**BT40 pull stud, 45 degree, with coolant through the centre**

**Who needs it**
- Shops running BT40 machining centres. Every tool holder needs one stud, by which the drawbar pulls it into the spindle.

**Must fit** (heights from the holder's small end face)
- Gripper, MAS 403 P40T-1: 45° gripping face, outer edge at 28 ±0.1 mm; head 15 mm and neck 10 mm across, each +0/-0.1; tip at 35 ±0.1 mm.
- Gripper fingers need the neck clear from 10 mm upwards.
- The machine's coolant tube seals on the flat tip, on a ring 6 to 9 mm in diameter.
- Holder: collar seat 23 mm across; 17 H7 counterbore 7 mm deep, mouth chamfered 0.6 mm at 45°; M16 x 2 thread below it, to at least 30 mm deep.
- Users' stud sockets, with a slot 19 mm wide and 24 mm long, which come over the head.

**Loads and duty**
- Drawbar pull up to 12 kN; no yield at 30 kN.
- Tightening torque 50 N m at most, as more swells the holder's taper.
- 50,000 tool changes, with a knock on the tip at each release.
- Spindle speed up to 12,000 rpm.
- Head axis within 0.05 mm of the holder's axis.

**Coolant and surroundings**
- 20 L/min at 70 bar, losing no more than 10 bar in the stud.
- No leak between stud and holder.
- Wet with coolant at work; up to a year on a shelf before that.

**Business**
- 50,000 a year.
- Factory cost below €5 each.

**Who makes it**
- A mid-sized tooling maker. In house: grinding, milling, spark erosion, turning, welding and presswork. Regular suppliers: forging, casting, plating, heat treatment, sintering and moulding.

The designer's answer:

**What the gripper and holder leave open**

The interfaces fix the head, the neck diameter, the thread and the main heights. I still have to choose the steel and its hardening, the coolant bore, the seal to the holder, the socket grip, and the shapes between the fixed faces.

Three load cases matter:
- **Tightening:** 50 N m. With a nut factor of 0.2, preload is 50 / (0.2 x 0.016) = 15.6 kN.
- **Clamping:** 12 kN on the gripping cone, repeated at each tool change, with 70 bar inside.
- **Proof:** 30 kN, once, without yield.

**Decisions**

1. **A hard skin on a tough core.** The gripping cone rubs on the fingers 50,000 times, while the neck takes pulsating tension.
   - Steel hardened right through to about 58 HRC would suit the cone but leave neck and thread brittle. At 30 to 40 HRC throughout, the cone would wear.
   - Nitriding gives a thin case, and grinding would take much of it away.
   - I choose case-hardening steel 20MnCr5, carburised to 56 to 60 HRC on the working faces. The case is 0.5 to 0.76 mm deep after grinding, over a core of 30 to 40 HRC with a yield of about 800 MPa (an estimate).

2. **A 4 mm coolant bore.** Flow and neck strength pull in opposite directions.
   - At 20 L/min, coolant runs through 4 mm at 26.5 m/s. Entry, exit and friction cost about 1.9 times the 3.5 bar of dynamic pressure, or 6.7 bar. A 3 mm bore would lose more than 20 bar.
   - The bored neck has 65 mm², so 12 kN gives 184 MPa.
   - For proof I count the core alone, with the neck at its lower limit of 9.9 mm and the case at its deepest. That leaves 42.6 mm² and 704 MPa. A 5 mm bore would leave 35.5 mm² and 845 MPa, above yield.

3. **No case in the bore.** Nothing is ground off inside, so a case there could be 0.91 mm deep. The core would shrink to 28.6 mm² and carry 1,050 MPa at proof. The bore is therefore stopped off before carburising. Thread and relief are stopped off too, to stay tough.

4. **Metal-to-metal sealing at the holder.** An O-ring in the pilot would add a part and a groove, and take length from the centring land. A ground seating face needs neither, which serves the cost aim.
   - The contact ring runs from the holder's chamfer at 18.2 mm to the stud's seat edge at 21.9 mm, or 117 mm².
   - Coolant pushes the stud outwards with 7 MPa x 260 mm² = 1.8 kN. With the 12 kN pull that makes 13.8 kN, against 15.6 kN of preload.
   - At that preload, at least 1.8 kN stays on the ring, or 15 MPa against 7 MPa of coolant.

5. **Two flats behind a round collar.** A hexagon would take six cuts; two flats take two, and as they lie opposite each other they add no imbalance.
   - The flats are 18.9 mm apart and open towards the head, where the socket comes from. They occupy the upper 4 mm of a 6 mm flange and leave a 2 mm collar.
   - If they ran down to the seating face, the sealing ring beside them would be only 0.35 mm wide instead of 1.85 mm.
   - At 50 N m each flat takes about 5.8 kN, with the pressure rising evenly from its middle to its edge. The flats are cased.

6. **Neck blends.** The flange blends into the neck with a 3 mm radius, which ends 9 mm above the seat and so clears the fingers. The head blends with 1 mm, which leaves most of the gripping cone for the fingers.

7. **A lead-in that keeps the tip flat.** Above a 3 mm rim, a cone of 30° a side runs 4 mm to the tip and leaves it 10.3 mm across. The tube's 6 to 9 mm ring lies wholly on the flat. A 45° cone of that length would leave 7 mm, too small for the seal.

8. **Pilot, relief and thread.**
   - The pilot is 17 h7 and 5.5 mm long, 1.5 mm short of the counterbore's floor. Its 0.5 mm root radius lies inside the holder's mouth chamfer.
   - The relief is 13 mm across, 0.25 mm a side below the 13.5 mm thread root, so the threading tool can run out freely. Its 120 mm² carries 130 MPa of preload and 117 MPa of torsion, or about 240 MPa combined.
   - The thread has 12 mm at full diameter, six turns. The shank ends at 25 mm, 5 mm clear of the shallowest tapped hole. Its nose tapers to 12.5 mm, below the thread root, so it starts easily.

**From 24 mm bar to a ground stud**

Head, neck and flange form an undercut that a plain heading die can't release. A forged blank would still need turning nearly all over. Bar loses about 143 g of a 213 g length as chips, roughly 20 cents of steel at an assumed €1.50 per kg, which the cost aim can bear.

- **Turn, thread end first:** drill half the bore, cut the 60° centre seat, turn and thread. Then turn the stud round for the other half and the head. Drilling from both ends halves a hole 15 diameters long.
- **Mill** both flats from one zero, the cutter passing 2 mm beyond the flange. Their roots have a 0.5 mm radius.
- **Tumble** to remove burrs.
- **Stop off, carburise, quench in oil and temper.** Inside corners, except in the thread, are rounded for the quench.
- **Blacken and oil.** The oxide is about 1 micron thick, so the thread keeps its fit. It also costs less than plating.
- **Grind between centres:** head, gripping cone, neck, seating face and pilot only, with 0.1 to 0.15 mm of stock a side. The centre seats, 4.8 mm at the mouth, put all these faces on one axis.

**Bought in**

- Bar, heat treatment and, if needed, blackening. The stud has no bought components.

**Fitting it to a holder**

1. Clean the threads and the end face; oil the thread lightly.
2. Screw the stud in by hand until the flange seats.
3. Tighten to 50 N m with a torque wrench and socket.
4. Check that no gap shows, then run a trial tool change.

**Check against the brief**

- **Gripper, holder and socket sizes:** met. Cone edge at 28 mm, tip at 35 mm, neck clear from 9 mm. Head 14.95 mm and neck 9.95 mm across; pilot 17 h7 in 17 H7; flats 18.9 mm and flange 22.9 mm across, for the 19 x 24 mm slot.
- **Coolant tube's ring:** met; the flat runs from 4.8 to 10.3 mm.
- **12 kN pull:** met statically, at 184 MPa in the neck against a core yield of about 800 MPa.
- **30 kN without yield:** to be tested. The core alone carries 704 MPa against an estimated yield of 800 MPa, provided the bore's stop-off holds. Section a stud from the first batch to check stop-off, case and temper, and proof-pull samples.
- **50 N m:** met in the relief, at about 240 MPa against the same yield. The flats are to be tested, as the socket's play loads their edges first.
- **12,000 rpm:** to be tested; the flats balance each other, but the thread's ends leave a trace of imbalance.
- **Head within 0.05 mm of the holder's axis:** to be tested. The loosest fit allows 0.018 mm and a grinding run-out of 0.02 mm another 0.01 mm, which leaves 0.022 mm for any tilt of the two seating faces.
- **20 L/min with 10 bar lost at most:** met, at about 6.7 bar by estimate.
- **No leak at 70 bar:** to be tested. The margin is thin: a nut factor above about 0.226 uses up the preload, and torque can't be raised. Preload at 50 N m must be measured before release; if it can fall below about 14.6 kN, the ring is pressed less hard than the coolant presses, and the pilot needs an O-ring after all.
- **50,000 tool changes:** to be tested, for cone wear, neck fatigue and damage from the knocks on the tip. Users should look for dents and cracks whenever a tool is set.
- **Wet with coolant at work:** to be tested; the ground faces are bare steel and depend on the coolant's rust inhibitor.
- **A year on the shelf:** to be tested. The ground faces have lost their oxide and rely on a fresh film of oil before packing.
- **50,000 a year:** suits bar turning and batch hardening; the grinding hours are still to be worked out.
- **Below €5:** not costed. Two flats, no O-ring, black oxide and grinding only the working faces all serve it; milling the flats in a separate set-up works against it. Every step has to be priced before release.

design.py (build123d, millimetres) builds the pieces and their assembly, and ends with product, the parts list, where each made piece names the folder of its shop programs. Its other words: bodies: what moves as one, the first standing still; order: each copy with the way it comes from, and how far; stands: false if it is held, hung or bolted down; mounted: what a wall, door or bench holds; part_of: the larger machine; yearly: how many are made in a year; spec: the ratings, loads, sizes and flows of such a product.

FILE: design.py
from math import radians, tan

from build123d import *


# The stud's axis is z, measured from the seating face toward the head. Sizes that fit lie in the middle of their limits.
# Head and neck to MAS 403 P40T-1, for the gripper of a BT40 spindle
TIP_Z = 35
GRIP_Z = 28
GRIP_ANGLE = 45
HEAD_D = 14.95  # 15 +0/-0.1
RIM_L = 3
LEAD_ANGLE = 30  # lead-in cone to the flat tip
NECK_D = 9.95  # 10 +0/-0.1
HEAD_FILLET = 1
NECK_FILLET = 3  # blend into the flange

# Flange to MAS 403, with flats for a 19 mm spanner behind a round collar
FLANGE_D = 22.9  # 23 +0/-0.2
FLANGE_L = 6
COLLAR_L = 2
ACROSS_FLATS = 18.9  # 19 +0/-0.2
FLAT_FILLET = 0.5  # root of each flat
BACK_CHAMFER = 1
SEAT_CHAMFER = 0.5
SEAT_CHAMFER_ANGLE = 30

# Pilot 17 h7 and thread ISO 261 M16 x 2 - 6g, for the stud seat of a BT40 holder
PILOT_D = 16.99  # 17 h7, a slip fit in the holder's 17 H7
PILOT_L = 5.5
PILOT_CHAMFER = 0.5
PILOT_FILLET = 0.5  # lies in the chamfer of the holder's mouth
RELIEF_D = 13
RELIEF_L = 3.5
RELIEF_FILLET = 1
THREAD_D = 16
PITCH = 2
THREAD_ANGLE = 60
ROOT_D = 13.5
ROOT_FLAT = 0.35
SHANK_L = 25
END_D = 12.5
END_ANGLE = 35
NOSE_FILLET = 0.8  # leading edges of thread and pilot

# Coolant bore, with a 60 degree seat for the grinder's centres at each end
BORE_D = 4  # runs right through
CENTRE_D = 4.8
CENTRE_ANGLE = 60

DRAWBAR_NEWTONS = 12000
COOLANT_BAR = 70

RIM_Z = GRIP_Z + RIM_L
TIP_D = HEAD_D - 2 * (TIP_Z - RIM_Z) * tan(radians(LEAD_ANGLE))
NECK_Z = GRIP_Z - (HEAD_D - NECK_D) / 2 / tan(radians(GRIP_ANGLE))
RELIEF_Z = -PILOT_L - RELIEF_L
THREAD_TOP_Z = RELIEF_Z - (THREAD_D - RELIEF_D) / 2
THREAD_START_Z = -SHANK_L + (THREAD_D - END_D) / 2 / tan(radians(END_ANGLE))

# Corners of the turned outline, from the threaded end to the tip: diameter, z, radius of the blend
OUTLINE = {
    "end": (END_D, -SHANK_L, NOSE_FILLET),
    "thread start": (THREAD_D, THREAD_START_Z, 0),
    "thread top": (THREAD_D, THREAD_TOP_Z, 0),
    "relief start": (RELIEF_D, RELIEF_Z, RELIEF_FILLET),
    "relief root": (RELIEF_D, -PILOT_L, RELIEF_FILLET),
    "pilot chamfer": (PILOT_D - 2 * PILOT_CHAMFER, -PILOT_L, NOSE_FILLET),
    "pilot edge": (PILOT_D, -PILOT_L + PILOT_CHAMFER, 0),
    "pilot root": (PILOT_D, 0, PILOT_FILLET),
    "seat edge": (FLANGE_D - 2 * SEAT_CHAMFER, 0, 0),
    "collar": (FLANGE_D, SEAT_CHAMFER / tan(radians(SEAT_CHAMFER_ANGLE)), 0),
    "flange edge": (FLANGE_D, FLANGE_L - BACK_CHAMFER, 0),
    "flange back": (FLANGE_D - 2 * BACK_CHAMFER, FLANGE_L, 0),
    "neck root": (NECK_D, FLANGE_L, NECK_FILLET),
    "head root": (NECK_D, NECK_Z, HEAD_FILLET),
    "grip edge": (HEAD_D, GRIP_Z, 0),
    "rim edge": (HEAD_D, RIM_Z, 0),
    "tip": (TIP_D, TIP_Z, 0),
}


def thread_groove():
    """One turn of the thread's groove, rising from z = 0."""
    root, mouth = ROOT_D / 2, THREAD_D / 2 + 0.1
    half = ROOT_FLAT / 2 + (mouth - root) * tan(radians(THREAD_ANGLE / 2))
    with BuildPart() as groove:
        with BuildLine():
            turn = Helix(PITCH, PITCH, root)
        with BuildSketch(Plane.XZ):
            Polygon((root, -ROOT_FLAT / 2), (mouth, -half), (mouth, half), (root, ROOT_FLAT / 2), align=None)
        sweep(path=turn, is_frenet=True)
    return groove.part


def make_pull_stud():
    groove = thread_groove()
    with BuildPart() as stud:
        with BuildSketch(Plane.XZ) as section:
            Polygon((0, -SHANK_L), *[(d / 2, z) for d, z, _ in OUTLINE.values()], (0, TIP_Z), align=None)
            for d, z, radius in OUTLINE.values():
                if radius:
                    fillet(section.vertices().sort_by_distance((d / 2, z))[0], radius)
        revolve(axis=Axis.Z)

        # Right-hand thread, running out in the relief
        with Locations(*[(0, 0, z) for z in range(-SHANK_L - PITCH, int(RELIEF_Z), PITCH)]):
            add(groove, mode=Mode.SUBTRACT)

        # Two spanner flats
        with BuildSketch(Plane.YZ):
            with Locations((0, COLLAR_L + FLANGE_L / 2)), GridLocations(ACROSS_FLATS + FLANGE_L, 0, 2, 1):
                RectangleRounded(FLANGE_L, FLANGE_L, FLAT_FILLET)
        extrude(amount=FLANGE_D / 2, both=True, mode=Mode.SUBTRACT)

        # Coolant bore and centre seats
        with Locations(Plane.XY.offset(TIP_Z), Plane.YX.offset(SHANK_L)):
            CounterSinkHole(BORE_D / 2, CENTRE_D / 2, counter_sink_angle=CENTRE_ANGLE)
    return stud.part


AXIS_HEIGHT = FLANGE_D / 2

if __name__ == "__main__":
    assembly = Compound(children=[
        Location((0, 0, AXIS_HEIGHT), (-90, 0, 0)) * make_pull_stud(),  # Pull stud-1
    ])

product = {
    "name": "BT40 pull stud, 45 degree",
    "yearly": 50000,
    "part_of": "BT40 tool holder",
    "stands": False,  # in use it is screwed into the holder
    "mounted": ["Pull stud-1"],  # the holder carries it by thread, pilot and seating face only
    "pieces": {
        "Pull stud": {
            "folder": "pull_stud",
            "material": "case-hardening steel 20MnCr5",
            "finish": "blackened steel",  # head, neck, seating face and pilot are ground bright
            "threads": [{"male": True, "d": THREAD_D, "pitch": PITCH, "from": [0, 0, -SHANK_L], "to": [0, 0, RELIEF_Z]}],
        },
    },
    "bodies": {"stud": ["Pull stud-1"]},
    "order": [{"put": ["Pull stud-1"]}],
    "spec": {
        "size": [FLANGE_D, SHANK_L + TIP_Z, FLANGE_D],
        "grams": 70,
        "mates": [["Pull stud-1", "BT40 pull stud"], ["Pull stud-1", "M16"]],
        # The pull acts all round the gripping cone, on a stud tightened to 50 N m
        "loads": [{"on": "Pull stud-1", "newtons": DRAWBAR_NEWTONS, "way": [0, 1, 0], "at": [0, GRIP_Z, AXIS_HEIGHT]},
                  {"in": "Pull stud-1", "bar": COOLANT_BAR}],
        "flows": [{"of": "coolant", "bar": COOLANT_BAR, "bore": BORE_D,
                   "in": [0, TIP_Z - 1, AXIS_HEIGHT], "out": [0, 1 - SHANK_L, AXIS_HEIGHT]}],
    },
}
